We lease service robots to hotels and want one that carries guests' orders from the front desk to the room door.
Night staff are few, and each delivery takes a porter off the desk for ten minutes.

1. Volume is 3,000 robots a year. Our aim is a works cost under 3,000 euros.
2. It carries four orders a trip, each up to 5 kg, in spaces of at least 10 litres with 250 mm of clear height. A guest gets at their own order only. Some trips carry one wide item of up to 10 kg instead of two orders.
3. With its doors shut it is at most 620 mm long, 510 mm wide and 1,200 mm high. Empty, it weighs at most 55 kg. It passes and turns in a 700 mm gap.
4. Its doors open and shut by themselves, within 5 s each way. They reach no more than 100 mm ahead of the robot and 200 mm beside it. The closing edge presses a hand with no more than 30 N.
5. It drives at 0.8 m/s, climbs our service ramps of 7 degrees, and crosses 20 mm gaps at lift sills, fully loaded.
6. A stop button halts it within 0.4 m. Without power it holds on the ramp, yet one person can still push it away.
7. It runs for 9 hours and recharges in 8. Our present dock presses two pads, 28 mm apart, upward against contacts 33 mm above the floor, at 2 A.
8. It notices people, luggage and downward stairs ahead of it.
9. A screen of at least 10 inches faces a standing guest.
10. The order spaces are disinfected between trips, never with a door open.
11. A hotel caretaker can change the battery within 10 minutes.

**Design reasoning**

**Four orders in a narrow footprint**

Four spaces side by side would each be under 130 mm wide in 510 mm, and four stacked ones of 250 mm would take 1,000 of the 1,200 mm before base and screen. I stack two cabins and split each with a removable divider, so a wide item goes in where a divider comes out. The base takes the first 252 mm. Each cabin has about 300 mm from floor to roof, with 34 mm between them for the door motors, and the screen sits on top at 1,081 mm. The body is 459 mm wide.

Payload and robot together come to 68 kg. On 7 degrees that pulls back with 68 × 9.81 × sin 7° = 81 N. On wheels of 165 mm this is 3.4 N m each. I buy hub motors of 5 N m rated and 15 N m peak, which need no reducer: 0.8 m/s is 93 rpm. Each holds a spring-applied brake of 4.5 N m, enough for the same 3.4 N m. Stronger ones could tip the robot if all power fails at full speed: 6 N m would ask for 145 N/68 kg = 2.1 m/s², and I estimate that the fully loaded robot's tail lifts from 1.9. With 4.5 N m it is 109 N/68 kg = 1.6 m/s², but 109/58 = 1.9 with only the upper cabin loaded.

**Keeping six wheels on the floor**

Two drive wheels at mid-length let the robot turn about its own middle, in a circle of about 610 mm. They need castors ahead and behind, and on a rigid frame the foot of a ramp would lift the drive wheels. Springing only the drive wheels fixes that, but then the spring sets the grip and payload adds hardly any. So each side gets a rocker, a 30 × 20 aluminium bar with the drive wheel 96 mm behind its pivot and a front castor ahead. With the castor trailing, its tread is 57 mm ahead of the pivot, so the tyre takes 57/153, or 37%, of the pivot's load. A light spring adds about 20 N. I estimate 108 N per tyre empty and 136 N loaded. The ramp then needs a friction of 81/272 = 0.3, and somewhat more once weight has shifted aft.

At a 20 mm sill gap a 65 mm castor wheel drops 1.6 mm. Getting two of them out, at an estimated 130 N each, takes 84 N. The motors' rated torque gives 121 N.

Dowels set the wheels' toe, so a replaced drive unit needs no alignment.

**A slot through the body**

One lidar at the nose must see ahead and to both sides, so a slot cuts the body at 214 to 248 mm and runs back past mid-length. All the weight above has to pass behind the lidar, through two walls 144 mm apart and a rear bulkhead. The cabin frame stands much further out, its screws 127 mm outside those of the walls. The deck between them therefore works in bending. I make it 5 mm aluminium: against 3 mm steel it is 1.6 times as stiff (125 × 70 against 27 × 206) at 57% of the mass.

The slot's back wall leaves a blind sector of about 96 degrees at the tail. A second lidar would close it, but I leave it out for the cost aim, so the robot backs onto its dock by map, at 0.05 m/s, and a contact strip round the tail stops it. The rear cover juts out some 10 mm over the skirt there, so a strip 13 mm deep, like the nose's, would reach only 3 mm beyond it. This one is 20 mm deep and reaches 9 mm beyond. It takes 2 mm to switch and the robot 0.05²/(2 × 1.4) = 0.9 mm to brake, which leaves 6 mm, or 0.12 s, for the signal. Two stereo cameras, two sonars and a contact strip cover the nose. A third camera under the screen looks down at the floor ahead. Two cliff sensors look down about 90 mm ahead of the front castors' treads. Over floor that the camera has not seen, the robot creeps at 0.3 m/s.

**Doors that step aside**

Each space has its own leaf, wrapped round the front corner. A plain hinge at the leaf's rear edge would sweep its front edge about 120 mm ahead of the nose, past the limit. I use a four-bar instead: a carrier 127 mm long on an upright shaft, and a guide link 137 mm long under the roof. Over 110 degrees of carrier swing the leaf turns only about 50. It sweeps about 70 mm ahead and ends about 140 mm outside the flank.

A worm gear motor of 1.5 N m and 36 degrees a second takes 3.1 s. Squeezing the foam seal takes about 6 N at the edge, some 0.7 N m at the shaft. Near shut, the closing edge moves sideways by 95 mm or more per radian of shaft, least at the top of the upper leaves, so the motor presses with up to 1.5/0.095 = 16 N. The door board can sense the stall and reverse. The leaf's rear edge is slower: near shut it nears the side shell by only some 17 mm per radian, and the full torque would press a finger there with 1.5/0.017 = 88 N. While the shaft closes from 30 to 2 degrees, the board therefore allows 0.5 N m, which makes 0.5/0.017 = 29 N. After that the gap is about 4 mm, too narrow for a finger, and the seal gets its 0.7 N m. Slip rings between shaft and carrier give way at 2.4 N m if someone forces a leaf. The shaft runs in its own bearings, and the motor's flat passes only torque. A sprung bolt locks each leaf.

Each cabin's ultraviolet lamp draws its current through contacts of both bolts and both door switches, so an open leaf breaks it without software.

**Pieces at 3,000 a year**

Shells and leaves have double curves, liners are deep tubs, and this volume pays for injection moulds. The outer shells are 3 mm ABS, or PC-ABS at the head, and the white ones are painted; cabin linings are ASA. Left and right pieces mirror each other. The frame is laser-cut and folded sheet, because press tools would pay back slowly and lock the layout. The base's sheet parts are steel; side frames, spine and lower deck are aluminium, for the mass limit. No screw is tightened into a thread in sheet thinner than its diameter; self-clinching nuts mostly take the thread's place. Rockers, pivot brackets and door carriers are sawn from bar or extrusion and drilled in jigs. Motors, drives, computers, sensors, castors, locks and lamps are bought.

**Energy, wiring and stopping**

The battery is 48 V and 15 Ah, low between the wheels. At an average of 60 W, 720 Wh lasts 12 hours. I hold back about 0.35 Ah, so that a release switch can lift the wheel brakes of a flat robot for an hour; that leaves 11.7 hours. The surplus covers wear: nine hours and the reserve take 11.6 Ah, 77% of this pack but 97% of one of 12 Ah. Its 39 cells of 5 Ah weigh about 2.7 kg and fill less than half of the 2.2 litre case.

One wiring trunk climbs behind the cabins, out of the lidar's view, and branches to the doors and head. Motor leads have slack at the rockers. The stop button tells the driver to brake and cuts the doors at once. The wheels' relay drops 0.7 s later, when the spring brakes take over.

**Building it and opening it again**

Rockers with their wheels are built on the bench and screwed to the chassis plate. Base walls, electronics and sensors follow, then the cabin frame. Each leaf is lowered in with its whole linkage before the roof goes on. Head and shells come last. For a battery change the caretaker takes off the rear cover (four screws), pulls two plugs, removes two screws and draws the pack out by its handle. The computer shelf above it stays.

**Against the brief**

- Cost: not costed; pieces, moulds and bought units must be priced before release. The single lidar, folded frame and gearless wheels serve it.
- Orders: met. The smaller half-cabin has about 12 litres behind its door posts alone, where 10 are asked. Clear height is 251 mm under the lower lamp and about 254 over the upper tray, for the 250 needed. Each leaf has its own lock, and a divider comes out only with both leaves open. Sag under load is to be tested: I estimate that 10 kg placed forward in the upper cabin brings the waist band down 1.3 of its 2 mm over the lower leaves.
- Size: met, at 565 mm over the two contact strips, 459 and 1,081 mm (limits 620, 510 and 1,200). Mass: met, at 48 kg of 55. The 700 mm gap: met, with a 610 mm turning circle.
- Doors: time and reach met, at 3.1 s, 70 mm and 140 mm (limits 5 s, 100 and 200 mm). Closing edge met, at 16 N of 30. The leaf's rear edge: not shown, as 29 N is too close to 30 for an estimate. The board's limit may have to come down to 0.4 N m, which makes 24 N; that force, and whether so little torque still carries the leaf, are to be tested.
- Speed, ramp and sill: met on torque; grip on polished stone is to be tested.
- Stopping: 0.8²/(2 × 1.4) = 0.23 m on the level. On ramps the robot is held to 0.3 m/s and needs 0.09 m. Met by calculation for the 0.4 m, if the tyres grip: that takes a friction of about 68 × 1.4/272 = 0.35 on the level and 0.42 down the ramp, to be tested on polished stone too.
- Holding: met on torque, as 4.5 N m exceeds the ramp's 3.4. Pushing: missed. It works for about an hour after the battery has run flat, but not with a failed battery. The brakes need a hand release; whether the hub motors can be had with one has to be found out. Braking when all power fails at full speed isn't shown to keep the tail down. Where it lifts must be worked out with only the upper cabin loaded, and empty, before the brakes are settled; then it needs a test with that high load, at 1.9 m/s², and one empty, at 2.3 m/s².
- Running: 11.7 hours with a new battery, and 9 until it has worn to 77% of its capacity, if the average of 60 W holds; that is to be measured. Charging: nine hours take 11.25 Ah, which at 2 A is 5.6 hours plus the final taper, but whatever computers and screen draw meanwhile comes off the 2 A. At their full 36 W, or 0.75 A, it is 11.25/1.25 = 9 hours, a miss. They must sleep on the dock, which isn't provided for yet; the time is then to be tested. A new pack that has run flat needs 7.5 hours before the taper, and can miss the 8, so the robot must dock before that. The contacts match the dock, 28 mm apart and 33 mm up.
- Sensing: to be tested. Nothing watches the tail; its contact strip only stops the robot at a touch. That strip needs 70 mm free behind the dock's pads, from 46 mm above the floor; this is to be checked on the dock.
- Screen: met, at 11.6 inches for at least 10, and tilted up toward a guest at the nose.
- Disinfection: the interlock is met; the dose is to be tested.
- Battery change: six screws and two plugs; the time is to be tested.

The model that follows has no hand release on its wheel brakes yet. That holds up its release.

design.py (build123d, millimetres) builds the pieces and their assembly, and ends with product, the parts list, where each made piece names the folder of its shop programs. Its other words: bodies: what moves as one, the first standing still; joins: how the copies of a body hold; joints: a tree, each at 0 in the pose drawn; stops: copies that meet at the end of a range; loops: pins that close a linkage; rolls: how it runs on the floor; springs: their two ends; order: each copy with the way it comes from, and how far; show: about six seconds of the product at work; along: threaded on before the wire is fixed; carries: the load of its use; yearly: how many are made in a year; spec: the ratings, loads, sizes and flows of such a product; drives: what moves each axis; tools: tool points with their payload; harnesses: wires and cables with their ends, holds and runs, cut to length; tolerances: datums, sizes and fits that matter, by piece. Part 1 of 5:

FILE: design.py
"""Hotel delivery robot: a two-wheel base, two cabins behind four driven doors, and a fixed head with a screen.
The nose points to -x. Sided pieces are drawn for the right side (+y); shells and frame plates share the robot's origin."""
import math
from contextlib import contextmanager
from functools import cache

from build123d import *


# ---------------------------------------------------------------- outer form
WALL = 3  # moulded shells
COVE = WALL / 2  # radius of their inside corners
SEAM = 0.8  # between shells
LAP, LAP_IN = 7, (3.3, 5.3)  # a lip behind each seam: its width, and its faces under the skin
TAIL_LIPS = (((112, 203), (227, 560)), ((617, 703), (727, 827)))  # heights between which the side shells have a rear lip; tools pass in the gaps
COVER_RIBS, RIB = (170, 400, 630, 805), 8  # inside the rear cover: heights, depth
JAMB_BOSS, BARB = 8, 0.5  # the side shells snap onto bosses behind the jambs
DOOR_GAP = 2.5
SHUT_OFF = 3.5  # degrees by which an edge leans where the halves of a mould shut on each other
NOSE_FULL, TAIL_FULL = 3.1, 3.4  # fullness of the plan: 2 would be an ellipse
# height, reach of the nose, reach of the tail, half width
BODY_ROWS = [(60, 263, 263, 218), (140, 271, 271, 225), (230, 274.5, 274.5, 228.5), (400, 266, 273, 229.5), (580, 251, 268, 229.5),
             (720, 236, 260, 229.5), (835, 218, 249, 227), (900, 200, 241, 217), (940, 182, 235, 205), (1070, 110, 215, 160)]
NECK_ROWS = [(820, 222, 220, 207), (872, 208, 199, 201), (940, 182, 171, 191), (1070, 110, 117, 160)]
SKIRT_ROWS = [(40, 267, 263, 218.5), (110, 270, 269, 223)]
# depth under the glass, reach down the slope, reach up the slope, half width, fullness of the lower and the upper end
HEAD_ROWS = [(-80, 196, 186, 204, 2.8, 3.2), (-56, 177, 182, 202, 2.8, 3.2), (-32, 156, 167, 198, 2.9, 3.3), (-12, 134, 142, 192, 3.5, 3.7), (0, 116, 116, 186, 4.2, 4.2)]
HEAD_SLOPE = 27
HEAD = Plane((-60, 0, 1027), x_dir=(math.cos(math.radians(HEAD_SLOPE)), 0, math.sin(math.radians(HEAD_SLOPE))),
             z_dir=(-math.sin(math.radians(HEAD_SLOPE)), 0, math.cos(math.radians(HEAD_SLOPE))))  # the middle of the glass
SKIRT_Z, SIDE_Z, NOSE_Z, TAIL_Z = 44, 78, 99, 104  # the skirt's lower edge, and its upper edge at the sides, nose and tail
SLOT_Z, SLOT_TOP, SLOT_SLOPE = 214, 248, 1  # the lidar slot's floor at the nose, its roof, and the floor's rise in degrees
BAND_Z, BAND_TOP, SHOULDER_Z, BROW_Z = 569, 594, 835, 938
SHOULDER_RISE = 44  # height over which the shoulder runs into the neck
RIDGE_ROWS = [(-120, 1030), (-70, 945), (-20, 872), (30, 841), (90, 834)]  # x, height at which the shoulder starts
DOOR_EDGE = [(-127, SLOT_TOP), (-107, BAND_Z), (-91, 810), (-91, 835), (-97, 865), (-125, BROW_Z)]  # x, z of the side shells' front edge
NOSE_SEAM, TAIL_SEAM = DOOR_EDGE[0][0], 196
HEAD_SEAM, HEAD_FLOOR = -32, -72
GLASS = (112, 182, 2)  # half length, half width, thickness
TAPE, TAPE_IN = 0.5, 1  # foam tape bonds the glass and lets the cover grow under it: thickness, and margin to the edges of its seat
DISPLAY, LCD = (144, 257), (170, 280, 8)  # active area of an 11.6 inch panel; its case
LCD_WINDOW = (LCD[0] + 2, LCD[1] + 2, 3)  # in the head cover: length, width, corner radius
STRIP_EDGE = [(20, HEAD_FLOOR), (60, -92), (300, -99)]  # lower edge of the light strip, in the head's frame
STRIP_GATE = (174, 12, 4)  # a slot in the head plate clears the light strip's gate: its place, length and width
NECK_BRIDGE = (-78, -14)  # x of the web that ties the neck's sides under the head
NECK_LEDGE, HEAD_POST = (92, 4), 22  # the back of the head is screwed to a ledge in the neck: its front edge and its thickness; length of the standoffs
STOP_Z, STOP_HOLE, STOP_TRAVEL = 990, 22.3, 5  # IEC 60947-5-1 panel hole
BROW_NOTCH = (84, 62, 910)  # half widths at the top and the foot, height of the foot
BROW_BEVEL = (14, 1.5)  # round the notch in the upper leaves: width, depth
BROW_PANE = (56, 918, 932, 0.5)  # sunk into the window: half width, lower and upper edge, depth
EDGE_BEVEL, SONAR_BEVEL = (9, 1.3), 1.3  # behind the leaves: width, depth; depth of the one round each sonar
SLOT_END, LIP_Y = 42, 216  # rear end of the lidar slot; inner edge of its lip
SLOT_TILT, SPACER_DRAFT = 2.1, 2.7  # degrees: the slant of the slot liner's tool, and the draft of its spacers
WEDGE_Y = 80  # half width of the slot's back wall behind the lidar
POCKET_Z, POCKET_X = 185, -248  # floor of the camera pockets; foot of their outer faces
SONAR_Y, SONAR_Z, SONAR_PITCH, SONAR_D = 110, 153, 25, 17
LENS_EDGE = [(-241, NOSE_Z), (-227, 84), (-161, 84), (-165, NOSE_Z)]
LENS_R, LENS_LED = 24, (-200, 174, 91.5)
TAIL_RISE = (170, 240)  # x between which the skirt rises to the tail
STRIP_Z, STRIP_PROUD, STRIP_END = (46, 60), 13, -148  # the contact strip stands 6 ahead of the nose and 4 ahead of the corners, and switches within 2
STRIP_SEAM = 52  # a groove over the strip's lower lip
TAIL_STRIP = (20, 180)  # the strip round the tail: its depth, with which it reaches 9 beyond the rear cover, and x of its ends
BUMPER_SCREW = (-264.5, 72, 77)
BUMPER_PAD = -261  # seats behind the bumper
VENT_Y, VENT_Z, VENT_HOLE, VENT_PITCH = 133, (503, 757), 3.6, 5.1
COVER_Y, COVER_Z = 182, (318, 547)  # sunk screws of the rear cover
PILOT, SMALL_PILOT = 2.8, 2.3  # for tapping screws 3.5 and 2.9
CLEAR = {2: 2.4, 3: 3.4, 4: 4.5, 5: 5.5, 6: 6.6}  # ISO 273 clearance holes
NUT_HOLE = {4: 5.4, 5: 6.4}  # for self-clinching nuts
PITCH = {2: 0.4, 3: 0.5, 4: 0.7, 5: 0.8, 6: 1}

# ---------------------------------------------------------------- rolling base
SHEET, PLATE = 2, 3
BEND_R = {SHEET: 2, PLATE: 6}  # inside radius of their bends; the plate is S355, which cracks in a tight one
CHASSIS_Z = SKIRT_Z + WALL
CHASSIS_TOP = CHASSIS_Z + PLATE
WHEEL_D, WHEEL_W, WHEEL_Y = 165, 45, 185
AXLE_D, AXLE_FLAT, AXLE_END = 15, 5.9, 63  # the flat's distance from the axis; the end's from the wheel's middle
# Each side's arm is a rocker, with the drive wheel behind its pivot and a front castor ahead of it. The body stands on the two pivots and the rear castors,
# so all six wheels keep the floor, and a load adds grip: each tyre bears 108 N empty and 136 N loaded. All of the weight rights the robot, sideways with over 60 N m,
# of which a 7 degree ramp takes 21. Loaded, it brakes at 1.9 m/s2 on the level, and at 0.7 down that ramp, before a castor lifts or a tyre skids.
ARM_Y, ARM_W, ARM_H, ARM_END = 139, 30, 20, 68
ARM_Z = WHEEL_D / 2 + AXLE_FLAT
PIVOT_X, PIVOT_Z, PIVOT_D, PIVOT_SPAN = -96, ARM_Z + ARM_H / 2, 10, 32.6
PIVOT_FOOT, PIVOT_AHEAD = (40, 6), 8  # length, thickness; the pin lies ahead of the middle
PIVOT_TOP = PIVOT_Z + 18  # the front bulkhead stands on the brackets
DOWEL = (4, 10)  # two are pressed into each pivot bracket and two into each arm; they set the wheels' toe
DOWEL_SLIP, DOWEL_ZONE = 4.1, 0.05  # their reamed holes in chassis plate and axle cap; the zone in which the jigs' bushes hold each dowel hole
CLIP_AT, CLIP_GROOVE = PIVOT_SPAN / 2 + PLATE + 0.2, (8, 1.1)  # DIN 6799 8
PIVOT_PIN = (PIVOT_D - 0.04, CLIP_AT + 3)  # diameter, half length
SWING = 5.6  # degrees each way, of which the foot or crest of a 7 degree ramp takes 4.6
CAP_L, CAP_H, CAP_GAP, CAP_HOLES = 44, 20, 0.4, (30, 16)
SPRING_X, SPRING_D, SPRING_WIRE, SPRING_COILS, SPRING_FREE = 52, 28, 1.8, 8, 66  # it adds 20 N at each tyre, for the grip of the empty robot
TOWER_X, TOWER_TOP, TOWER_W = (33, 79), 153.5, 40
BUFFER = (20, 16, 20)  # diameters at foot and tip, height
SEAT_RIM, SEAT_SPIGOT = 3, (23, 10)  # diameter, and depth under the tower
SPRING_FITTED = TOWER_TOP - SEAT_RIM - ARM_Z - ARM_H
SHOE, SHOE_HOLES = (48, 4), (28, 33)  # the plate between arm and front castor: length, thickness; its screws' pitch, and their distance from the castor
CASTOR_X, CASTOR_Y, CASTOR_H, CASTOR_D, CASTOR_TRAIL, CASTOR_HOLES = (-173, 160), 112, ARM_Z - SHOE[1], 65, 20, 32
ARM_NOSE = CASTOR_X[0] - SHOE[0] / 2
CASTOR_WELL, WELL_AHEAD = 120, 3  # a front castor swings forward as it rises
BRIDGE_W, BRIDGE_TURN, BRIDGE_HOLES = 44, 45, (156, 26)  # the battery passes between the bridges
WALL_X, WALL_Y, WALL_SCREW_Y = (-102, 122), 72, 85
WALL_MID = sum(WALL_X) / 2
BULKHEAD_Z, BULKHEAD_Y = 95, 210
# With the rear cover off, two plugs pulled and two screws out, the battery is drawn aft by its handle, tail up, over the skirt.
BATTERY, BATTERY_X = (220, 100, 100), 14
BATTERY_EAR, BATTERY_TONGUE, TONGUE_Z = (14, 4), (8, 60, 6), 15  # at its tail: length, thickness; at its nose, for a slot in the tray
SHELF_L, SHELF_PEG, SHELF_PLAY, SHELF_Z, PAD = 150, 58, 1, 176, 4
SHELF_EAR = (59, 234)  # y and z of the screws that hold the shelf to the back of the rear bulkhead
COMPUTER, DRIVER, DISPLAY_UNIT = (120, 96, 36), (97, 151, 52), (90, 120, 20)
SENSOR_Z, LIDAR_X, LIDAR_W = 170, -200, 60
NOTCH_X = LIDAR_X - LIDAR_W / 2 - 1
SONAR_X, SONAR_L, SONAR_YAW = -259.7, 28, 12  # each pair follows the curve of the cover, so that both faces lie in their holes
CLIFF, CLIFF_AT, CLIFF_EYE = (18, 12, 12), (-245, 92), 8  # a range finder looks at the floor 90 ahead of each front castor's tread
CAMERA, CAMERA_FOOT, CAMERA_YAW, CAMERA_PITCH, CAMERA_UP, CAMERA_HOLES = (42, 16, 20), (-237, 56), 27, 25, 15, 26
CONTACT_X, CONTACT_Y, CONTACT_BLOCK = 215, 14, (30, 76, 10)
CONTACT = (18, 4, 22)  # head's diameter and height, length of the M5 stud
PUSH_TRAVEL, PUSH_DEPTH, PUSH_TABS = 2.5, 33, 8  # the two latching switches in the skirt; pitch of their solder tabs
BOARD, SPACER, CLINCH_D = 1.6, 8, 4.2
MOUNT = (19, 4.5)  # for cable ties: width, height
POWER_BOARD, DOOR_BOARD, MOTION_BOARD = (110, 140), (120, 80), (110, 60)

# ---------------------------------------------------------------- cabins and their frame
LOWER, UPPER = 0, 1
DECK_Z, DECK = 247, 5  # the aluminium deck over the lidar slot; it lies on the base walls and the rear bulkhead
DECK_WINDOWS = (0, 120)  # x of its windows; ahead of them it is whole, and carries the side frames across the walls
FLOOR_Z, ROOF_Z = (252, 593), (559, 900)  # faces of the plates under and over each cabin
JAMB_X, BACK_X, CABIN_Y = (-102, -80), 150, 195
LINER_DRAFT, LINER_R, MOUTH_R = 0.8, 15, 2
LINER_TOP = (ROOF_Z[LOWER] - 1.5, ROOF_Z[UPPER] - 0.3)  # the middle deck bears on the side frames, clear of the tallest moulding
HAUNCH_Z, HAUNCH_Y, HAUNCH_X = 812, 169, 104  # the upper liner narrows under the shoulder
FRAME_Y, FRAME_TOP, FRAME_SCREW_Y = 200, 822, 212
FLOOR_PLAY = 0.4  # each side of the floor plate; its screws draw the side frames in by so much
SPINE_X = BACK_X + WALL
SPINE_BACK = SPINE_X + SHEET
DECK_END, ARCH_X, ARCH_Y, ARCH_SLOPE = 130, (-58, 95), 171, 70
LAMP_Z, LAMP = (522, 790), (200, 24, 16)
FAN, FAN_T, FAN_HOLES, FAN_BORE = 40, 10, 32, 37.4
DUCT_D, DUCT_L, DUCT_WALL, DUCT_DRAFT, DUCT_LAP = 38.6, 65, 1.6, 0.6, 8  # from each fan into a collar of the rear cover
FASCIA_X = (-222, -156)  # brackets of the waist band and the header
BROW_PITCH, BROW_TAB, BROW_UP = 25, (21, 20), 39  # the brow camera looks down, and sees the floor from 0.85 m ahead; x and half width of its tab, its place on it
POST = 40  # standoffs of the rear cover
DIVIDER, RAIL, RAIL_Z = 4, (7.4, 10, 70), ((70, 210), (135,))  # heights of the back rails over each floor
DIVIDER_IN, GROOVE = 8, (50, 4)  # a divider's front edge lies so far under the skin, and its foot in a groove of the sill: length, depth
DIVIDER_DROP = (4, 7)  # its top edge lies so far under the roof, in the rail and at the liner's mouth, so that it slides in a loaded robot
GRIP, GRIP_IN, GRIP_Z = (18, 28), 15.5, 50  # a cross piece behind both leaves, so that a divider comes out only when both are open
GRIP_SLOT = DIVIDER + 0.4  # in grip and divider, for the sheet's scatter; methacrylate glue fills the rest
TRAY_X, TRAY_Y, TRAY_H, TRAY_WALL = (-170, 134), 174, 40, 2.5
DIMPLE, DOME = (6, 1.8), 1.2  # the sprues of liners and tray stand in a cone like a drill's point: diameter, depth; height of the dome behind it

# ---------------------------------------------------------------- doors: a four-bar, given for the upper right leaf
SHAFT_AT, HINGE_AT, GUIDE_AT, LINK_AT = (-95, 190), (-184, 100), (-176, 45), (-98, 158)
TIER_X = (-37, 0)  # the lower linkage stands further forward
DOOR_SWING = 110
LEAF_Z = ((SLOT_TOP, BAND_Z - 2), (BAND_TOP + 2, BROW_Z - DOOR_GAP))
MEET_Y, SEAL = 1.5, 4
SILL_Y = 181  # the upper sill ends beside the shafts' bearings, so that their motors slide out sideways
PANEL_IN, PANEL_WALL, PANEL_Y = 10, 2.5, (4, 192)
PANEL_STEP = (11, 3)  # along an inner panel's foot: height, depth
PANEL_RIM, PANEL_CORNERS = 2, (8, 30)  # its rim's wall; radii of its outline at the meeting edge and at the flank
PANEL_ROUND, PANEL_COVE = 3, 1.2  # radii of its outside and inside corners
# Each shaft runs in a bush at one end and in a cup at its motor, and stands on whichever is lower. The motor's flat floats in a D socket and passes only torque.
CUP_D, CUP_H, CUP_FLOOR, CUP_SPIGOT, END_PLAY = 16, 9, 3, (13.3, 1.8), 1
SHAFT_D, SHAFT_L, SHAFT_TIP = 12, ROOF_Z[UPPER] - FLOOR_Z[UPPER] - CUP_FLOOR - END_PLAY - 1, 5
GEARBOX_BOSS, MOTOR_FLAT, MOTOR_HUB = (10, 0.8), 2.5, (9, -20, -5)  # the worm wheel's hub keeps the output in its case: diameter, faces
MOTOR_END = 73.5  # from the shaft to the back of the motor's encoder
JOURNAL, CUP_JOURNAL = (5.96, 28), (11.92, 8)  # the shaft's ends: diameter and length
COUPLING, COUPLING_PILOT = (6.04, 10), (5, 12)  # the D socket, whose floor clears the motor's shaft, and the hole that it is broached from: diameter and depth
THRUST_L, SHAFT_GROOVE = 8, (5, 0.75)  # spacer, and groove for DIN 6799 5: with the clip pulled, the shaft slides off its motor
SLIP_RING = (13.5, 6)  # seat's diameter, width
CARRIER_H, CARRIER_DROP, CARRIER_HUB, CARRIER_THREAD = 150, 95, 18, 12
CARRIER_L, LINK_L = math.dist(SHAFT_AT, HINGE_AT), math.dist(LINK_AT, GUIDE_AT)
BLOCK_H, BLOCK_REACH, BLOCK_HOLES, PIN_D, PIN_L, SHOULDER_L = 17.2, 11, 22, 6, 16, 20
HINGE_PLAY = (SHOULDER_L - BLOCK_H - 1) / 2  # a leaf hangs on the block over its carrier; the other two float by so much each way
LINK_W, LINK_T, LINK_RIB, INSERT_L = 14, 4, 7, 10
MAGNET, MAGNET_R, MAGNET_TOP = (6, 3), 56, 12.5  # in the link, 3 under the end switch when the leaf is shut
LINK_STOP_R, LINK_STOP = 75, (10, 14)  # the shut link lies against a pin in the roof
LINK_HORN = (31.8, -13.8)  # a boss on the link, which meets the shaft's cup or spacer when the leaf is open, 11 degrees before the carrier would meet the shell
BOLT_LAND = (3.6, 19)  # width, and degrees behind the link: the bolt rides on it until the magnet is 26 from the end switch
PIN_SEAT, PIN_PILOT, PIN_NECK, PIN_STUD = (12, 2), (5.98, 1.8), (3.9, 3.3), (5, 10.5)  # of the pins in the roofs: diameter, and reach from the ceiling
PIN_SOCKET, SOCKET_PILOT = (2.5, 3), (2.6, 3.5)  # a key holds the stud while its lock nut is turned: size and depth of the hexagon, and of its hole
LOCK, LOCK_R, LOCK_PLAY, LOCK_SOCKET = (21, 16, 24), 86, 0.6, 8
BOLT_D, BOLT_OUT, BOLT_STROKE = 6, 15, 6  # it laps the link by 4 and clears it by 2
SWITCH, SWITCH_NOSE = (14, 18, 9), (8, 2.5)  # a sealed reed switch lies on the roof, and only its nose reaches through

SIDES = (1, -1)
SIDE_NAME, TIER_NAME = {1: "right", -1: "left"}, ("lower", "upper")
UP, DOWN, FORE, AFT, RIGHT, LEFT = (0, 0, 1), (0, 0, -1), (-1, 0, 0), (1, 0, 0), (0, 1, 0), (0, -1, 0)
FAR = 1200


# ---------------------------------------------------------------- modelling aids
def at(point, up=UP, along=None):
    """A place whose z points along up. For a screw: where its head bears, and the way that it comes out."""
    return Plane(point, x_dir=along, z_dir=up).location


def polar(length, degrees):
    return Vector(length * math.cos(math.radians(degrees)), length * math.sin(math.radians(degrees)))


def rise(run, degrees):
    return run * math.tan(math.radians(degrees))


def grid(across, along, z=0.0, up=UP):
    return [at((x, y, z), up) for x in sorted({-across / 2, across / 2}) for y in sorted({-along / 2, along / 2})]


def both_sides(half):
    """An outline from its half at +x."""
    return half + [(-p[0], *p[1:]) for p in half[::-1]]


def both_flanks(half):
    """An outline from its half at +y."""
    return half + [(p[0], -p[1], *p[2:]) for p in half[::-1]]


def oblong(x0, x1, y0, y1, r=0):
    return [(x0, y0, r), (x1, y0, r), (x1, y1, r), (x0, y1, r)]


def profile(points):
    """A face through corners (x, y) or (x, y, radius)."""
    if sum(a[0] * b[1] - a[1] * b[0] for a, b in zip(points, [*points[1:], points[0]])) < 0:
        points = points[::-1]
    corners, turns = [Vector(p[0], p[1]) for p in points], []
    for k, (corner, point) in enumerate(zip(corners, points)):
        if len(point) < 3 or not point[2]:
            turns.append([corner])
            continue
        back, on = (corners[k - 1] - corner).normalized(), (corners[(k + 1) % len(corners)] - corner).normalized()
        half, r = math.acos(back.dot(on)) / 2, point[2]
        turns.append([corner + back * r / math.tan(half), corner + (back + on).normalized() * (r / math.sin(half) - r), corner + on * r / math.tan(half)])
    edges = []
    for turn, following in zip(turns, [*turns[1:], turns[0]]):
        edges += [Edge.make_three_point_arc(*turn)] if len(turn) == 3 else []
        edges.append(Edge.make_line(turn[-1], following[0]))
    return Face(Wire(edges))


def pad(plane, points, amount, mode=Mode.ADD):
    """Sketches an outline on a plane and extrudes it."""
    with BuildSketch(plane) as sketch:
        add(profile(points))
    extrude(sketch.sketch, amount, dir=plane.z_dir, mode=mode)


def prism(plane, points, start=-400, end=400):
    return Solid.extrude(plane.offset(start) * profile(points), plane.z_dir * (end - start))


def side_zone(points):
    """All that lies within an outline seen from the side."""
    return prism(Plane.XZ, points)


def beyond(point, normal):
    """All that lies beyond a plane."""
    return prism(Plane(point, z_dir=normal), oblong(-FAR, FAR, -FAR, FAR), 0, FAR)


def tapered(plane, foot, tip, amount):
    return Solid.make_loft([plane * profile(foot).outer_wire(), plane.offset(amount) * profile(tip).outer_wire()], ruled=True)


def peg(place, d, length, draft=0.0, start=0.0):
    """A round body behind a screw's seat that widens away from it."""
    plane = Plane(place * Pos(0, 0, -start) * Rot(180, 0, 0))
    return Solid.make_cone(d / 2, d / 2 + rise(length, draft), length, plane) if draft else Solid.make_cylinder(d / 2, length, plane)


def well(place, d, length, draft=1.0):
    """The room in front of a screw's seat."""
    return peg(place * Rot(180, 0, 0), d, length, draft)


def pilot(place, d, length):
    """A cored hole for a tapping screw or an insert."""
    return peg(place, d, length, -0.55)


def within(form, solids):
    return [s for solid in solids for s in (solid & form).solids()]


def drill(places, d, depth=7):
    with Locations(*places):
        Hole(d / 2, depth)


def turned(points, mode=Mode.ADD):
    """Sketches a half section (radius, z) and revolves it."""
    with BuildSketch(Plane.XZ) as section:
        add(profile(points))
    revolve(section.sketch.faces(), Axis.Z, mode=mode)


def bend_of(base, a, b, angle, t):
    """Sheet lies on base, left of its edge from a to b: the plane at that edge, and the axis of the bend there."""
    a, b = base.from_local_coords(Vector(a)), base.from_local_coords(Vector(b))
    edge = Plane((a + b) / 2, x_dir=a - b, z_dir=base.z_dir)
    return edge, Axis(edge.origin + edge.z_dir * (t + BEND_R[t] if angle > 0 else -BEND_R[t]), edge.x_dir * math.copysign(1, angle))


def flange_plane(base, a, b, angle, t):
    edge, axis = bend_of(base, a, b, angle, t)
    about = Axis((0, 0, 0), axis.direction)
    return Plane(axis.position + (edge.origin - axis.position).rotate(about, abs(angle)), x_dir=edge.x_dir, z_dir=edge.z_dir.rotate(about, abs(angle)))


def flange(base, a, b, angle, length, t=SHEET, corner=3):
    """Folds a flange with a flat of that length off the edge from a to b, and gives its plane: x along the bend, y outward."""
    edge, axis = bend_of(base, a, b, angle, t)
    half, plane = math.dist(a, b) / 2, flange_plane(base, a, b, angle, t)
    add(Solid.revolve(Plane(edge.origin, x_dir=edge.x_dir, z_dir=-edge.y_dir) * profile(oblong(-half, half, 0, t)), abs(angle), axis))
    pad(plane, [(-half, 0), (half, 0), (half, length, corner), (-half, length, corner)], t)
    return plane


def step_flange(base, a, b, first, leg, second, foot, t=SHEET):
    """A leg with a foot."""
    half = math.dist(a, b) / 2
    flange(flange(base, a, b, first, leg, t, 0), (half, leg), (-half, leg), second, foot, t)


# ---------------------------------------------------------------- the sculpted forms that all shells are cut from
def between(rows, at):
    """The row at that place, on smooth curves through the given rows that never overshoot them."""
    at = min(max(at, rows[0][0]), rows[-1][0])
    rates = [[(v - u) / (b[0] - a[0]) for u, v in zip(a, b)] for a, b in zip(rows, rows[1:])]
    slopes = [rates[0], *([2 * p * q / (p + q) if p * q > 0 else 0 for p, q in zip(a, b)] for a, b in zip(rates, rates[1:])), rates[-1]]
    k = max(i for i in range(len(rows) - 1) if rows[i][0] <= at)
    h = rows[k + 1][0] - rows[k][0]
    t = (at - rows[k][0]) / h
    return [(1 + 2 * t) * (1 - t) ** 2 * a + t * (1 - t) ** 2 * h * p + t * t * (3 - 2 * t) * b + t * t * (t - 1) * h * q
            for a, b, p, q in zip(rows[k], rows[k + 1], slopes[k], slopes[k + 1])][1:]


def plan_radius(rows, turn, z):
    nose, tail, half, *full = between(rows, z)
    reach, power = (tail, (full or [TAIL_FULL])[-1]) if math.cos(turn) > 0 else (nose, (full or [NOSE_FULL])[0])
    return (abs(math.cos(turn) / reach) ** power + abs(math.sin(turn) / half) ** power) ** (-1 / power)


def body_radius(turn, z):
    return plan_radius(BODY_ROWS, turn, z)


def skirt_radius(turn, z):
    return plan_radius(SKIRT_ROWS, turn, z)


def head_radius(turn, z):
    return plan_radius(HEAD_ROWS, turn, z)


def neck_radius(turn, z):
    ridge = between(RIDGE_ROWS, body_radius(turn, SHOULDER_Z) * math.cos(turn))[0]
    t = min(max((z - ridge) / SHOULDER_RISE, 0), 1)
    return body_radius(turn, z) + (plan_radius(NECK_ROWS, turn, z) - body_radius(turn, z)) * t * t * (3 - 2 * t)


def surface_point(radius, turn, z, inset=0.0, level=True):
    """A point that lies inset under the surface; level keeps it at its height."""
    def on(a, h):
        return Vector(radius(a, h) * math.cos(a), radius(a, h) * math.sin(a), h)
    normal = (on(turn + 0.01, z) - on(turn - 0.01, z)).cross(on(turn, z + 2) - on(turn, z - 2)).normalized()
    if level:
        normal = Vector(normal.X, normal.Y, 0) / (normal.X ** 2 + normal.Y ** 2)
    return on(turn, z) - normal * inset


def ring(radius, z, inset=0.0, count=40, level=True):
    points = [surface_point(radius, math.pi * (1 + 2 * k / count), z, inset, level) for k in range(count)]
    return Wire([Edge.make_spline(points, periodic=True, parameters=list(range(count + 1)))])


@cache
def body(inset=0.0):
    return Solid.make_loft([ring(body_radius, z, inset) for z in range(64, 950, 68)])


@cache
def skirt(inset=0.0):
    return Solid.make_loft([ring(skirt_radius, z, inset) for z in (42, 108)], ruled=True)


@cache
def neck(inset=0.0):
    heights = [*range(820, 890, 7), 892, 903, 916, 931, 948, 967, 988, 1011, 1036, 1063]
    return Solid.make_loft([ring(neck_radius, z, inset, 56, z in (heights[0], heights[-1])) for z in heights])


@cache
def head(inset=0.0, top=0.0):
    """In the head's own frame."""
    return Solid.make_loft([ring(head_radius, top + (HEAD_FLOOR - 5 - top) * k / 6, inset) for k in range(6, -1, -1)])


@cache
def shell(form, outer=0.0, inner=WALL):
    """The wall between two insets of a lofted form."""
    forms = [form(outer), form(inner)]
    rims = [[f.outer_wire() for f in s.faces().filter_by(GeomType.PLANE).sort_by(Axis.Z)] for s in forms]
    return Solid(Shell([*(s.faces().filter_by(GeomType.BSPLINE)[0] for s in forms), *(Face(a, [b]) for a, b in zip(*rims))])).fix()


def plan(radius, z, inset):
    """The outline of a form at that height, in arcs, for a plate that lies inside it."""
    points = [Vector(*tuple(surface_point(radius, math.pi * (k + 1) / 20, z, inset))[:2]) for k in range(41)]
    return Face(Wire([Edge.make_three_point_arc(*points[k:k + 3]) for k in range(0, 40, 2)]))


def nose_x(y, z, inset):
    """Where the front of the body lies, inset under its skin."""
    low, high = math.pi / 2, 1.5 * math.pi
    for _ in range(30):
        mid = (low + high) / 2
        low, high = (mid, high) if surface_point(body_radius, mid, z, inset).Y > y else (low, mid)
    return round(surface_point(body_radius, low, z, inset).X, 1)


def flank_y(x, z, inset):
    """Where the right side of the body lies, inset under its skin."""
    low, high = 0, math.pi
    for _ in range(30):
        mid = (low + high) / 2
        low, high = (mid, high) if surface_point(body_radius, mid, z, inset).X > x else (low, mid)
    return surface_point(body_radius, low, z, inset).Y


def door_zone(shift=0.0):
    """All in front of the side shells' edge."""
    edge = [(NOSE_SEAM, 0), *DOOR_EDGE, (DOOR_EDGE[-1][0] - 60, BROW_Z + 156)]
    return side_zone([(-FAR, 0), *((x + shift, z) for x, z in edge), (-FAR, edge[-1][1])])


def layer(z0, z1):
    return side_zone(oblong(-400, 400, z0, z1))


def skirt_zone(lift=0.0):
    """All under the lower edge of the white shells."""
    x = LENS_EDGE[-1][0] + lift
    return side_zone([(-400, 0), (-400, NOSE_Z + lift), (x, NOSE_Z + lift), (x + 5.6, SIDE_Z + lift), (TAIL_RISE[0], SIDE_Z + lift), (TAIL_RISE[1], TAIL_Z + lift), (400, TAIL_Z + lift), (400, 0)])


def neck_zone(lift=0.0):
    """All under the head and its light strip."""
    return HEAD * side_zone([(-400, -400), (-400, HEAD_FLOOR + lift), *((u, n + lift) for u, n in STRIP_EDGE), (STRIP_EDGE[-1][0], -400)])


def rim_zone(grow=0.0):
    """The part of the head that belongs to its rim, in the head's frame."""
    foot = HEAD.to_local_coords(Vector(DOOR_EDGE[-1][0], 0, BROW_Z))
    return side_zone([(foot.X - rise(50, 6) - grow, foot.Z - 50), (foot.X + rise(HEAD_SEAM - foot.Z, 6) - grow, HEAD_SEAM + grow, 16 + grow), (400, HEAD_SEAM + grow), (400, foot.Z - 50)])


def glass_radius(turn, z):
    return plan_radius([(h, GLASS[0], GLASS[0], GLASS[1], HEAD_ROWS[-1][-1]) for h in (-9, 9)], turn, z)


def glass_outline(grow=0.0):
    return Face(ring(glass_radius, 0, -grow))


def brow_outline(grow=0.0):
    top, foot, z = BROW_NOTCH
    return both_sides([(foot + grow / 2, z - grow, 20 + grow), (top + grow, BROW_Z - 1 + max(grow, 0))])


def brow_bevel():
    """What the bevel round the notch takes off the right upper leaf."""
    (top, foot, z), (width, depth) = BROW_NOTCH, BROW_BEVEL
    edge = Wire(profile([(-4, z), (foot, z, 20), (top + 4, BROW_Z + 4), (-4, BROW_Z + 4)]).edges().filter_by(lambda e: e.center().X > 0 and e.center().Y < BROW_Z))

    def section(share):
        point, way = edge @ share, edge % share
        out = Vector(way.Y, -way.X) * math.copysign(1, way.X)
        corners = [(point + out * width * far, inset) for far, inset in ((-0.2, 1.2 * depth), (1.3, -0.3 * depth), (-0.2, -WALL))]
        return Wire.make_polygon([(nose_x(p.X, p.Y, inset), p.X, p.Y) for p, inset in corners])
    return Solid.make_loft([section(k / 12) for k in range(13)])


def edge_bevel(low, high):
    """What the bevel behind the leaves takes off the right side between two heights."""
    width, depth = EDGE_BEVEL

    def section(z):
        (a, u), (b, v) = next(run for run in zip(DOOR_EDGE, DOOR_EDGE[1:]) if min(z, BROW_Z) <= run[1][1])
        edge = a + (b - a) * (z - u) / (v - u)
        return Wire.make_polygon([(edge + width * far, flank_y(edge + width * far, z, inset), z) for far, inset in ((-0.3, 1.3 * depth), (1.4, -0.4 * depth), (-0.3, -WALL))])
    return Solid.make_loft([section(low + (high - low) * k / 12) for k in range(13)])


def slot_form(grow=0.0):
    """The lidar slot where it passes the right side shell, with its bevel."""
    def outline(low, high, end, r):
        return [(-200, low - 4 - grow), (end + grow, low - grow, r + grow), (end + grow, high - 1 + grow, r + grow), (-200, high + grow)]
    return tapered(Plane.XZ.offset(-LIP_Y), outline(222, 241, SLOT_END - 4, 5), outline(216, 248, SLOT_END + 4, 10), -16)


def pocket(side, grow):
    """The scoop from which a stereo camera looks out."""
    window = Plane(CAMERAS[side]).offset(CAMERA[2] + 0.5 + WALL - grow)
    outer = Plane((POCKET_X, 0, POCKET_Z), z_dir=(-2, 0, 1)).offset(-grow)
    over_floor = side_zone([(-300, POCKET_Z - 1 - grow), (-200, POCKET_Z + 3 - grow), (-200, 240), (-300, 240)])
    return (over_floor - beyond(window.origin, -window.z_dir) - beyond(outer.origin, -outer.z_dir)).solid()


def slot_floor(x):
    return SLOT_Z + rise(x + BODY_ROWS[2][1], SLOT_SLOPE)


@cache
def nose_form(inset=0.0):
    """The front of the base, with its deck, the bevel between the cameras, and their pockets."""
    bevel = -263 + 0.4 * inset
    under_deck = side_zone([(bevel - 50, 70), (bevel - 50, SLOT_Z - 45 - inset), (bevel, slot_floor(bevel) - inset), (-90 + inset, slot_floor(-90 + inset) - inset), (-90 + inset, 70)])
    return ((body(inset) & under_deck).solid() - pocket(1, inset) - pocket(-1, inset)).solid()


def blended_nose(inset, radius):
    """With blends round the deck and the pockets."""
    with BuildPart() as form:
        add(nose_form(inset))
        fillet(form.edges().filter_by(lambda e: min((e @ t).Z for t in (0, 1)) > POCKET_Z - 5 and e.center().X < NOSE_SEAM), radius)
    return form.part.solid()


def wedge_outline(inset=0.0):
    (x0, y0), (x1, y1) = (NOSE_SEAM - SEAM, WEDGE_Y), (SLOT_END + 3, LIP_Y - 1)
    return both_flanks([(x0 + k * (x1 - x0) + inset, y0 + k * (y1 - y0) - inset / 2) for k in (0, 1.3)])


@cache
def cabin_form(tier, inset=0.0):
    """A liner's tub. Its floor is level, so its roof takes twice the draft."""
    def section(x):
        taper = rise(x - JAMB_X[tier], LINER_DRAFT)
        y, floor, roof = CABIN_Y + WALL - inset - taper, FLOOR_Z[tier] + PAD + inset, LINER_TOP[tier] - 0.2 - inset - 2 * taper
        haunch = [(y, roof - ROOF_Z[UPPER] + HAUNCH_Z + 0.85 * inset), (y - CABIN_Y - WALL + HAUNCH_Y + 0.28 * inset, roof)]
        return both_sides([(y, floor), *(haunch if tier else [(y, roof)])])
    mouth, back = JAMB_X[tier] + 1 - 2 * inset, SPINE_X - inset
    with BuildPart() as tub:
        add(tapered(Plane.YZ.offset(mouth), section(mouth), section(back), back - mouth))
        if tier:
            slope = Plane((SPINE_X, 0, HAUNCH_Z + 12), z_dir=(ROOF_Z[UPPER] - HAUNCH_Z - 12, 0, SPINE_X - HAUNCH_X)).offset(-inset)
            add(beyond(slope.origin, slope.z_dir), mode=Mode.SUBTRACT)
        fillet(tub.edges().filter_by(lambda e: e.center().X > mouth + 1), LINER_R - inset)
    return tub.part.solid()


def sill(tier, inset, z0, z1):
    """The floor of a cabin in front of its jambs."""
    outline = Face(ring(body_radius, FLOOR_Z[tier], 6 + inset)).moved(Location((0, 0, z0 - FLOOR_Z[tier])))
    back, half = JAMB_X[tier] + WALL + inset, SILL_Y - inset if tier else 300
    return (Solid.extrude(outline, (0, 0, z1 - z0)) & prism(Plane.XY, both_flanks([(back - 200, half - rise(200, SHUT_OFF)), (back, half)]), 0, FAR)).solid()


def rounded_sill(tier, inset, z0, z1, radius):
    with BuildPart() as form:
        add(sill(tier, inset, z0, z1))
        fillet(form.faces().sort_by(Axis.Z)[-1].edges().filter_by(lambda e: e.center().X < JAMB_X[tier]), radius)
    return form.part.solid()


def groove_end(tier):
    return round(nose_x(0, FLOOR_Z[tier], DIVIDER_IN)) + GROOVE[0]


def sill_groove(tier, grow=0.0):
    """For the divider's foot."""
    top, half, back = FLOOR_Z[tier] + PAD + WALL, DIVIDER / 2 + 0.2 + grow, groove_end(tier) + grow
    return prism(Plane.XY, both_flanks([(back - 70, half + rise(70, 0.55)), (back, half)]), top - GROOVE[1] - grow, top)


def panel_z(tier):
    return FLOOR_Z[tier] + PAD + WALL + 3, ROOF_Z[tier] - 3


def panel_pan(tier, inset, depth):
    """The drafted outline of a leaf's inner panel, which ends so far under the skin."""
    (z0, z1), (y0, y1), rim = panel_z(tier), PANEL_Y, PANEL_RIM * inset / PANEL_WALL
    near, far = (r - rim for r in PANEL_CORNERS)
    outlines = [[(y0 + d, z0 + d, near), (y1 - d, z0 + d, far), (y1 - d, z1 - d, far), (y0 + d, z1 - d, near)] for d in (rim - 1, rim - 1 + rise(180, 1))]
    with BuildPart() as pan:
        add(tapered(Plane.YZ.offset(-280), *outlines, 180))
        add(body(depth - inset), mode=Mode.SUBTRACT)
        fillet(pan.faces().filter_by(GeomType.BSPLINE).sort_by(SortBy.AREA)[-1].edges(), panel_radius(inset))
    return pan.part.solid()


def panel_radius(inset):
    return PANEL_ROUND + (PANEL_COVE - PANEL_ROUND) * inset / PANEL_WALL


def panel_form(tier, inset=0.0):
    """An inner panel as a solid, with the seats of the hinge blocks and the step along its foot."""
    (low, high, guide), (height, depth), foot = (p.position for p in block_places(tier, 1)), PANEL_STEP, panel_z(tier)[0]
    band = side_zone([(-290, foot - 5), (-90, foot - 5), (-90, foot + height - inset), (-290, foot + height - inset + rise(200, 0.55))])
    with BuildPart() as form:
        add(panel_pan(tier, inset, PANEL_IN + PANEL_WALL))
        for a, b in ((low, high), (guide, guide)):
            seat = Plane.YZ.offset(a.X - BLOCK_REACH - inset)
            add(tapered(seat, *(oblong(a.Y - 18 - d, a.Y + 18 + d, a.Z - 3.5 - d, b.Z + BLOCK_H + 3.5 + d, 5 + d) for d in (-inset, 4 - inset)), -60) & beyond((-279, 0, 0), AFT))
            fillet(form.faces().sort_by_distance((seat.origin.X, a.Y, a.Z + BLOCK_H / 2))[0].edges(), panel_radius(inset))
        back = form.faces().filter_by(GeomType.BSPLINE).sort_by(SortBy.AREA)[-1]
        fillet([e for root in back.inner_wires() for e in root.edges()], panel_radius(PANEL_WALL - inset))
        add(band, mode=Mode.SUBTRACT)
        add(panel_pan(tier, inset, PANEL_IN + PANEL_WALL + depth) & band)
    return form.part.solid()


def tray_form(inset=0.0):
    def outline(d):
        return both_flanks([(TRAY_X[0] + d, TRAY_Y - d, 80 - d), (TRAY_X[1] - d, TRAY_Y - d, 26 - d)])
    with BuildPart() as form:
        add(tapered(Plane.XY.offset(inset), outline(inset + 3), outline(inset), TRAY_H))
        fillet(form.faces().sort_by(Axis.Z)[0].edges(), 10 - inset)
    return form.part.solid()


# ---------------------------------------------------------------- places of units and screws
def linkage(point, tier, side, z=0.0):
    return Vector(point[0] + TIER_X[tier], side * point[1], z)


def shaft_place(tier, side):
    """The coupling end of a door shaft; all four motors lie in the waist, so the lower shafts point down from them."""
    z = FLOOR_Z[UPPER] + CUP_FLOOR if tier else ROOF_Z[LOWER] - CUP_FLOOR - END_PLAY
    return at(linkage(SHAFT_AT, tier, side, z), UP if tier else DOWN, (0, side, 0))


def carrier_z(tier):
    return (shaft_place(tier, 1) * Pos(0, 0, SHAFT_L / 2)).position.Z - CARRIER_DROP


def shaft_pins(tier):
    """Along a shaft: the cross pins under and over the carrier's hub."""
    return [abs(carrier_z(tier) + z - shaft_place(tier, 1).position.Z) for z in (-2, CARRIER_H + 2.4)]


def carrier_place(tier, side):
    return at(linkage(SHAFT_AT, tier, side, carrier_z(tier)), UP, linkage(HINGE_AT, tier, side) - linkage(SHAFT_AT, tier, side))


def link_place(tier, side):
    return at(linkage(LINK_AT, tier, side, ROOF_Z[tier] - PIN_L), UP, linkage(GUIDE_AT, tier, side) - linkage(LINK_AT, tier, side))


def block_places(tier, side):
    """The hinge blocks of a leaf: under the carrier, over it, and under the guide link."""
    return [Pos(linkage(HINGE_AT, tier, side, carrier_z(tier) - SHOULDER_L + HINGE_PLAY)), Pos(linkage(HINGE_AT, tier, side, carrier_z(tier) + CARRIER_H + 1)),
            Pos(linkage(GUIDE_AT, tier, side, ROOF_Z[tier] - PIN_L - SHOULDER_L + HINGE_PLAY))]


def switch_place(tier, side):
    """Over the magnet of the shut guide link, with its socket toward the tail."""
    return link_place(tier, side) * Pos(MAGNET_R, 0, PIN_L + SHEET) * Rot(0, 0, 90 - 90 * side)


def lock_place(tier, side):
    """The bolt drops through the roof in front of the shut guide link."""
    return link_place(tier, side) * Pos(LOCK_R, -side * ((LINK_W + BOLT_D) / 2 + LOCK_PLAY), PIN_L + SHEET) * Rot(0, 0, 90 - 90 * side)


def roof_pins(tier, side):
    """The guide link's pivot, and its stop when the leaf is shut."""
    return [link_place(tier, side) * at((x, side * y, PIN_L), DOWN) for x, y in ((0, 0), (LINK_STOP_R, (LINK_W + LINK_STOP[0]) / 2))]


def motor_place(tier, side):
    if tier:
        return at(linkage(SHAFT_AT, tier, side, FLOOR_Z[UPPER] - SHEET), UP, (0, side, 0))
    return at(linkage(SHAFT_AT, tier, side, ROOF_Z[LOWER] + SHEET), DOWN, polar(1, side * 35))


def motor_screws(tier):
    return [motor_place(tier, side) * Pos(0, 0, SHEET) * hole for side in SIDES for hole in GEARBOX_HOLES]


def panel_screws(tier, side=1):
    z0, z1 = panel_z(tier)
    spots = [(22, z0 + 20), (22, (z0 + z1) / 2), (22, z1 - 52), (150, z0 + 20), (150, z1 - 52)]
    return [at((nose_x(y, z, PANEL_IN) + WALL, side * y, z), AFT) for y, z in spots]


def block_screws(tier, side=1):
    return [place * hole for place in block_places(tier, side) for hole in BLOCK_SCREWS]


def jamb_screws(tier, sides=SIDES):
    return [at((JAMB_X[tier], s * FRAME_SCREW_Y, z), FORE) for s in sides for z in ((290, 520), (625, 800))[tier]]


def tail_nuts(tier, sides=SIDES):
    return [at((SPINE_BACK + WALL, s * 188, z), AFT) for s in sides for z in ((355, 515), (605, 715))[tier]]


def lamp_place(tier):
    return at((BACK_X, 0, LAMP_Z[tier]), FORE, LEFT)


def liner_gate(tier):
    return at((SPINE_X, 0, FLOOR_Z[tier] + PAD + LINER_R + 7), AFT)


def grip_place(tier):
    z = FLOOR_Z[tier] + GRIP_Z
    return Pos(nose_x(0, z, GRIP_IN), 0, z)


def fascia_place(tier):
    return Pos(FASCIA_X[tier], 0, ROOF_Z[tier] + SHEET)


def camera_edge(side):
    """The edge of the sensor bracket from which a camera's tab is folded."""
    mid, along = Vector(CAMERA_FOOT[0], side * CAMERA_FOOT[1]), polar(19, 90 - side * CAMERA_YAW)
    return tuple(mid + along)[:2], tuple(mid - along)[:2]


def sonar_edge(side):
    """The edge of the sensor bracket from which a sonar's tab is folded down."""
    return [tuple((SONARS[SIDES.index(side)] * Pos(u, 0, -2 * SHEET)).position)[:2] for u in (-19.5, 19.5)]


def on_skin(radius, degrees, z):
    point, under = (surface_point(radius, math.radians(degrees), z, inset, False) for inset in (0, 1))
    return at(point, point - under, Vector(UP).cross(point - under))


def board_holes(size, z=0.0):
    return grid(size[0] - 10, size[1] - 10, z)


def on_each(places, holes):
    return [place * hole for place in places for hole in holes]


def behind(screws, grip):
    """Places on the far side of what these screws clamp."""
    return on_each(screws, [at((0, 0, -grip), DOWN)])


def sunk(places, depth):
    return on_each(places, [Pos(0, 0, -depth)])


GEARBOX_HOLES = on_each([Pos(-8.5, 0)], grid(33, 18))
CUP_SCREWS = sunk(GEARBOX_HOLES[2:], -SHEET)
BLOCK_SCREWS = [at((WALL - BLOCK_REACH, s * BLOCK_HOLES / 2, BLOCK_H / 2), AFT) for s in SIDES]
LAMP_SCREWS = grid(LAMP[0] - 14, 0, 3)
LOCK_SCREWS = grid(15, 0, -SHEET, DOWN)
SWITCH_SCREWS = grid(SWITCH[0] + 7, 0, SHEET)
FASCIA_FEET = [at((14, s * 40, -SHEET), DOWN) for s in SIDES]  # reached from the open cabin
FASCIA_SCREWS = [at((SHEET, s * 60, 16), AFT) for s in SIDES]
HEADER_FEET = behind(FASCIA_FEET, 2 * SHEET)  # driven from above, before the head goes on
BROW_EDGE = both_flanks([BROW_TAB])
FASCIA_CAMERA = flange_plane(Plane.XY, *BROW_EDGE, 90 - BROW_PITCH, SHEET).location * Pos(0, BROW_UP) * Rot(180, 0, 180)
CAMERA_SCREWS = grid(CAMERA_HOLES, 0, -SHEET, DOWN)
SENSOR_PLANE = Plane.XY.offset(SENSOR_Z)
CAMERAS = {s: flange_plane(SENSOR_PLANE, *camera_edge(s), 90 + CAMERA_PITCH, SHEET).location * Pos(0, CAMERA_UP) * Rot(180, 0, 90 - 90 * s) for s in SIDES}
SONARS = [Pos(SONAR_X, s * SONAR_Y, SONAR_Z) * Rot(0, 0, -s * SONAR_YAW) * at((SONAR_L, 0, 0), FORE, LEFT) for s in SIDES]
SONAR_HOLES = on_each([at((SONAR_X + SONAR_L, s * SONAR_Y, SONAR_Z), FORE, LEFT) for s in SIDES], grid(SONAR_PITCH, 0))
CLIFFS = [at((CLIFF_AT[0], s * CLIFF_AT[1], CHASSIS_TOP), UP, RIGHT) for s in SIDES]
CLIFF_SCREWS = grid(CLIFF[0] + 8, 0, PLATE)
SONAR_SCREWS = grid(30, 0, -SHEET, DOWN)
LIDAR = Pos(LIDAR_X, 0, SENSOR_Z + SHEET)
LIDAR_SCREWS = grid(46, 46, -SHEET, DOWN)
SENSOR_SCREWS = [at((WALL_X[0] - 2 * SHEET, s * y, 184), FORE) for s in SIDES for y in (106, 124)]
FRONT_CASTORS, REAR_CASTORS = ([Pos(x, s * CASTOR_Y, CASTOR_H) for s in SIDES] for x in CASTOR_X)
WELLS = [(x, s * CASTOR_Y) for x in (CASTOR_X[0] - WELL_AHEAD, CASTOR_X[1]) for s in SIDES]
SHOES = [place * Rot(0, 0, 90 - 90 * s) for place, s in zip(FRONT_CASTORS, SIDES)]
SHOE_SCREWS = on_each([Pos(0, SHOE_HOLES[1])], grid(SHOE_HOLES[0], 0, 0, DOWN))
BRIDGES = [place * Rot(0, 0, -s * BRIDGE_TURN) for place, s in zip(REAR_CASTORS, SIDES)]
BRIDGE_SCREWS = grid(*BRIDGE_HOLES, CHASSIS_Z - CASTOR_H, DOWN)
CASTOR_STUDS = grid(CASTOR_HOLES, CASTOR_HOLES, 0, DOWN)
CAP_DOWELS = grid(CAP_HOLES[0], 0, 0, DOWN)
ARM_THREADS = [*grid(*CAP_HOLES), Pos(SPRING_X, 0), *on_each([Pos(CASTOR_X[0], CASTOR_Y - ARM_Y + SHOE_HOLES[1])], grid(SHOE_HOLES[0], 0))]
PIVOTS = [Pos(PIVOT_X + PIVOT_AHEAD, s * ARM_Y, CHASSIS_TOP) for s in SIDES]
PIVOT_SCREWS, PIVOT_DOWELS = grid(24, 21, -PLATE, DOWN), grid(30, 0, 0, DOWN)
TOWERS = [Pos(SPRING_X, s * ARM_Y, CHASSIS_TOP) for s in SIDES]
TOWER_SCREWS = grid(23, 24, -PLATE, DOWN)
WALLS = [Pos(WALL_MID, s * WALL_Y, 0) * Rot(0, 0, 90 - 90 * s) for s in SIDES]
WALL_FEET = [at((x, WALL_SCREW_Y - WALL_Y, CHASSIS_Z), DOWN) for x in (-75, 0, 75)]

WALL_HEADS = [at((x, WALL_SCREW_Y - WALL_Y, DECK_Z + DECK)) for x in (-75, 0, 75)]
WALL_ENDS = [at((e * (WALL_X[1] - WALL_MID + SHEET), WALL_SCREW_Y - WALL_Y, z), (e, 0, 0)) for e in (-1, 1) for z in (125, 200)]
PACK = Pos(BATTERY_X, 0, CHASSIS_TOP)
TRAY_SCREWS = grid(SHELF_L - 30, 126, SHEET)
BATTERY_SCREWS = on_each([Pos((BATTERY[0] + BATTERY_EAR[0]) / 2, 0)], grid(0, 82, BATTERY_EAR[1]))
BATTERY_AT = PACK * Pos(0, 0, SHEET)
SHELF = Pos(WALL_MID, 0, SHELF_Z)
SHELF_SCREWS = [at((WALL_X[1] + 2 * SHEET, s * SHELF_EAR[0], SHELF_EAR[1]), AFT) for s in SIDES]
SHELF_PEGS = [SHELF * at((-SHELF_PEG, s * (WALL_Y + SHEET), 13), (0, -s, 0)) for s in SIDES]
COMPUTER_AT = SHELF * Pos(0, 0, SHEET)
COMPUTER_SCREWS = grid(COMPUTER[0] + 14, 80, SHEET)
DRIVER_AT = at((WALL_X[1] + SHEET, 138, 170), AFT, RIGHT)
DRIVER_SCREWS = grid(70, DRIVER[1] - 12, SHEET)
POWER_AT = at((WALL_X[1] + SHEET + SPACER, -128, 171), AFT, RIGHT)
MOTION_AT = at((WALL_X[0] - SHEET - SPACER, 0, 128), FORE, LEFT)
DOOR_BOARDS = [at((SPINE_BACK + SPACER, 0, z), AFT, RIGHT) for z in (440, 690)]
CONTACTS = Pos(CONTACT_X, 0, CHASSIS_Z - CONTACT_BLOCK[2])
CONTACT_SCREWS = grid(0, 62, 0, DOWN)
SKIRT_SCREWS = [at((*(round(v) for v in tuple(surface_point(skirt_radius, math.radians(s * turn), SKIRT_Z, 18))[:2]), SKIRT_Z), DOWN) for turn in (169, 127, 117, 63, 20) for s in SIDES]
BUMPER_SCREWS = [at((BUMPER_SCREW[0], s * BUMPER_SCREW[1], BUMPER_SCREW[2]), FORE, LEFT) for s in SIDES]
STRIP_LEAD = at((-267.8, 0, 55), FORE)
TAIL_LEAD = at((264.45, -8, 55), AFT)
LUG_SCREWS = [at((NOSE_SEAM - SEAM - WALL, s * 55, 229), FORE) for s in SIDES]
FRONT_TABS = [at((WALL_X[0] - SHEET - WALL, s * 203, 150), FORE) for s in SIDES]
REAR_TABS = [at((WALL_X[1] + SHEET + WALL, s * 194, 215), AFT) for s in SIDES]
POWER_SWITCH, CHARGE_SOCKET, RELEASE_SWITCH = (on_skin(skirt_radius, turn, 78) for turn in (-8, 0, 8))
INLET_HOLES = ((POWER_SWITCH, 16.2), (CHARGE_SOCKET, 12.2), (RELEASE_SWITCH, 16.2), (TAIL_LEAD, 4))
FRAME_FEET = [at((x, s * FRAME_SCREW_Y, DECK_Z), DOWN) for s in SIDES for x in (-70, 0, 110)]
SPINE_SCREWS = [at((SPINE_X - 11, s * (FRAME_Y + SHEET), z), (0, s, 0)) for s in SIDES for z in (275, 450, 630, 805)]
WAIST_SCREWS = [at((x, s * (FRAME_Y + SHEET), 579), (0, s, 0)) for s in SIDES for x in (-52, 30, 112)]
WAIST_POSTS = [Pos(x, s * y, ROOF_Z[LOWER] + SHEET) for s in SIDES for x, y in ((-224, 88), (-122, 142), (0, 160), (110, 160))]
ARCH_SCREWS = [at((x, s * FRAME_SCREW_Y, FRAME_TOP + SHEET)) for s in SIDES for x in (-35, 70)]
SHOULDER_SCREWS = [at((x, s * y, FRAME_TOP - SHEET), DOWN) for s in SIDES for x, y in ((15, FRAME_SCREW_Y), (SPINE_BACK + 11, 168))]
FANS = [at((SPINE_BACK, s * VENT_Y, z), AFT, RIGHT) for z in VENT_Z for s in SIDES]
FAN_SCREWS = [at((s * FAN_HOLES / 2, s * FAN_HOLES / 2, SHEET)) for s in SIDES]
DUCTS = sunk(FANS, -FAN_T)
COVER_POSTS = [at((SPINE_BACK, s * COVER_Y, z), AFT) for s in SIDES for z in COVER_Z]
COVER_SCREWS = [p * Pos(0, 0, POST + WALL) for p in COVER_POSTS]
DISPLAY_AT = Pos(20, 0, ROOF_Z[UPPER] + SHEET)
DISPLAY_SCREWS = grid(0, DISPLAY_UNIT[1] + 14, SHEET)
SPEAKER_AT = Pos(-160, 0, CHASSIS_TOP)  # it sounds downward
SPEAKER_SCREWS = grid(0, 52, 3)
CROWN_SCREWS = [at((u, s * y, HEAD_SEAM - WALL), DOWN) for s in SIDES for u, y in ((-58, 170), (120, 100))]  # in the head's frame
RIM_SCREWS = [at((u, s * y, n), DOWN) for u, y, n in ((-25, 168, HEAD_FLOOR - WALL), (132, 70, HEAD_FLOOR)) for s in SIDES]
HEAD_POSTS = [at((140, s * 125, HEAD_FLOOR), DOWN) for s in SIDES]
LEDGE_SCREWS = sunk(HEAD_POSTS, -HEAD_POST - NECK_LEDGE[1])
STOP = on_skin(neck_radius, 0, STOP_Z)
WAIST_GROMMETS = [at((SPINE_BACK, y, 576), AFT) for y in (-45, 45)]
TRAY_GATE = at((sum(TRAY_X) / 2, 12, 0), DOWN)  # beside the divider's foot
LAMP_GROMMETS = [at((SPINE_BACK, 0, z), AFT) for z in LAMP_Z]
# self-clinching parts, by the plate that they are pressed into: no screw is tightened into sheet thinner than its diameter
NUT, STUD, STANDOFF = "Clinch nut M4", "Clinch stud M4x12", "Clinch standoff"
CLINCHED = {
    "Chassis plate-1": {NUT: [*behind(SKIRT_SCREWS, WALL + PLATE), *behind(on_each([PACK], TRAY_SCREWS), SHEET + PLATE), *behind(on_each([CONTACTS], CONTACT_SCREWS), CONTACT_BLOCK[2] + PLATE),
                              *behind(on_each([BATTERY_AT], BATTERY_SCREWS), BATTERY_EAR[1] + SHEET + PLATE)]},
    **{f"Spring tower-{k}": {"Clinch nut M5": behind(on_each([place], TOWER_SCREWS), 2 * PLATE)} for k, place in enumerate(TOWERS, 1)},
    **{f"{piece}-{k}": {STUD: sunk(on_each([place], CASTOR_STUDS), thick)}
       for piece, places, thick in (("Castor bridge", BRIDGES, PLATE), ("Castor shoe", SHOES, SHOE[1])) for k, place in enumerate(places, 1)},
    **{f"Base wall-{k + 1}": {NUT: on_each([place], [*behind(WALL_FEET, PLATE + SHEET), *behind(WALL_HEADS, DECK + SHEET), *behind(WALL_ENDS, 2 * SHEET)]),
                              STANDOFF: [SHELF_PEGS[k]]} for k, place in enumerate(WALLS)},
    "Front bulkhead-1": {NUT: [*behind(SENSOR_SCREWS, 2 * SHEET), *behind(FRONT_TABS, WALL + SHEET), *behind(LUG_SCREWS, WALL_X[0] - LUG_SCREWS[0].position.X)],
                         STANDOFF: on_each([MOTION_AT], board_holes(MOTION_BOARD, -SPACER - SHEET))},
    "Rear bulkhead-1": {NUT: [*behind(REAR_TABS, WALL + SHEET), *behind([*on_each([DRIVER_AT], DRIVER_SCREWS), *SHELF_SCREWS], 2 * SHEET)],
                        STANDOFF: on_each([POWER_AT], board_holes(POWER_BOARD, -SPACER - SHEET))},
    "Computer shelf-1": {NUT: behind(on_each([COMPUTER_AT], COMPUTER_SCREWS), 2 * SHEET)},
    **{f"{SIDE_NAME[s].capitalize()} side frame-1": {NUT: [p for p in (*behind(FRAME_FEET, DECK + SHEET), *behind(ARCH_SCREWS, 2 * SHEET),
                                                                      *behind([*jamb_screws(LOWER), *jamb_screws(UPPER)], 2 * WALL + SHEET)) if s * p.position.Y > 0]} for s in SIDES},
    "Spine-1": {NUT: [*behind(SPINE_SCREWS, 2 * SHEET), *behind(on_each(map(lamp_place, (LOWER, UPPER)), LAMP_SCREWS), 2 * WALL + SHEET)],
                STANDOFF: [*on_each(DOOR_BOARDS, board_holes(DOOR_BOARD, -SPACER - SHEET)), *sunk(on_each(FANS, FAN_SCREWS), 2 * SHEET)],
                STUD: sunk([*tail_nuts(LOWER), *tail_nuts(UPPER)], WALL + SHEET), "Clinch stud M4x10": sunk(COVER_POSTS, SHEET)},
    "Floor plate-1": {NUT: behind(WAIST_SCREWS, 2 * SHEET + FLOOR_PLAY)},
    "Top deck-1": {NUT: behind([*on_each([DISPLAY_AT], DISPLAY_SCREWS), *on_each([fascia_place(UPPER)], HEADER_FEET)], 2 * SHEET)},
    "Fascia bracket-1": {NUT: behind(on_each([fascia_place(LOWER)], FASCIA_FEET), 2 * SHEET)},
}
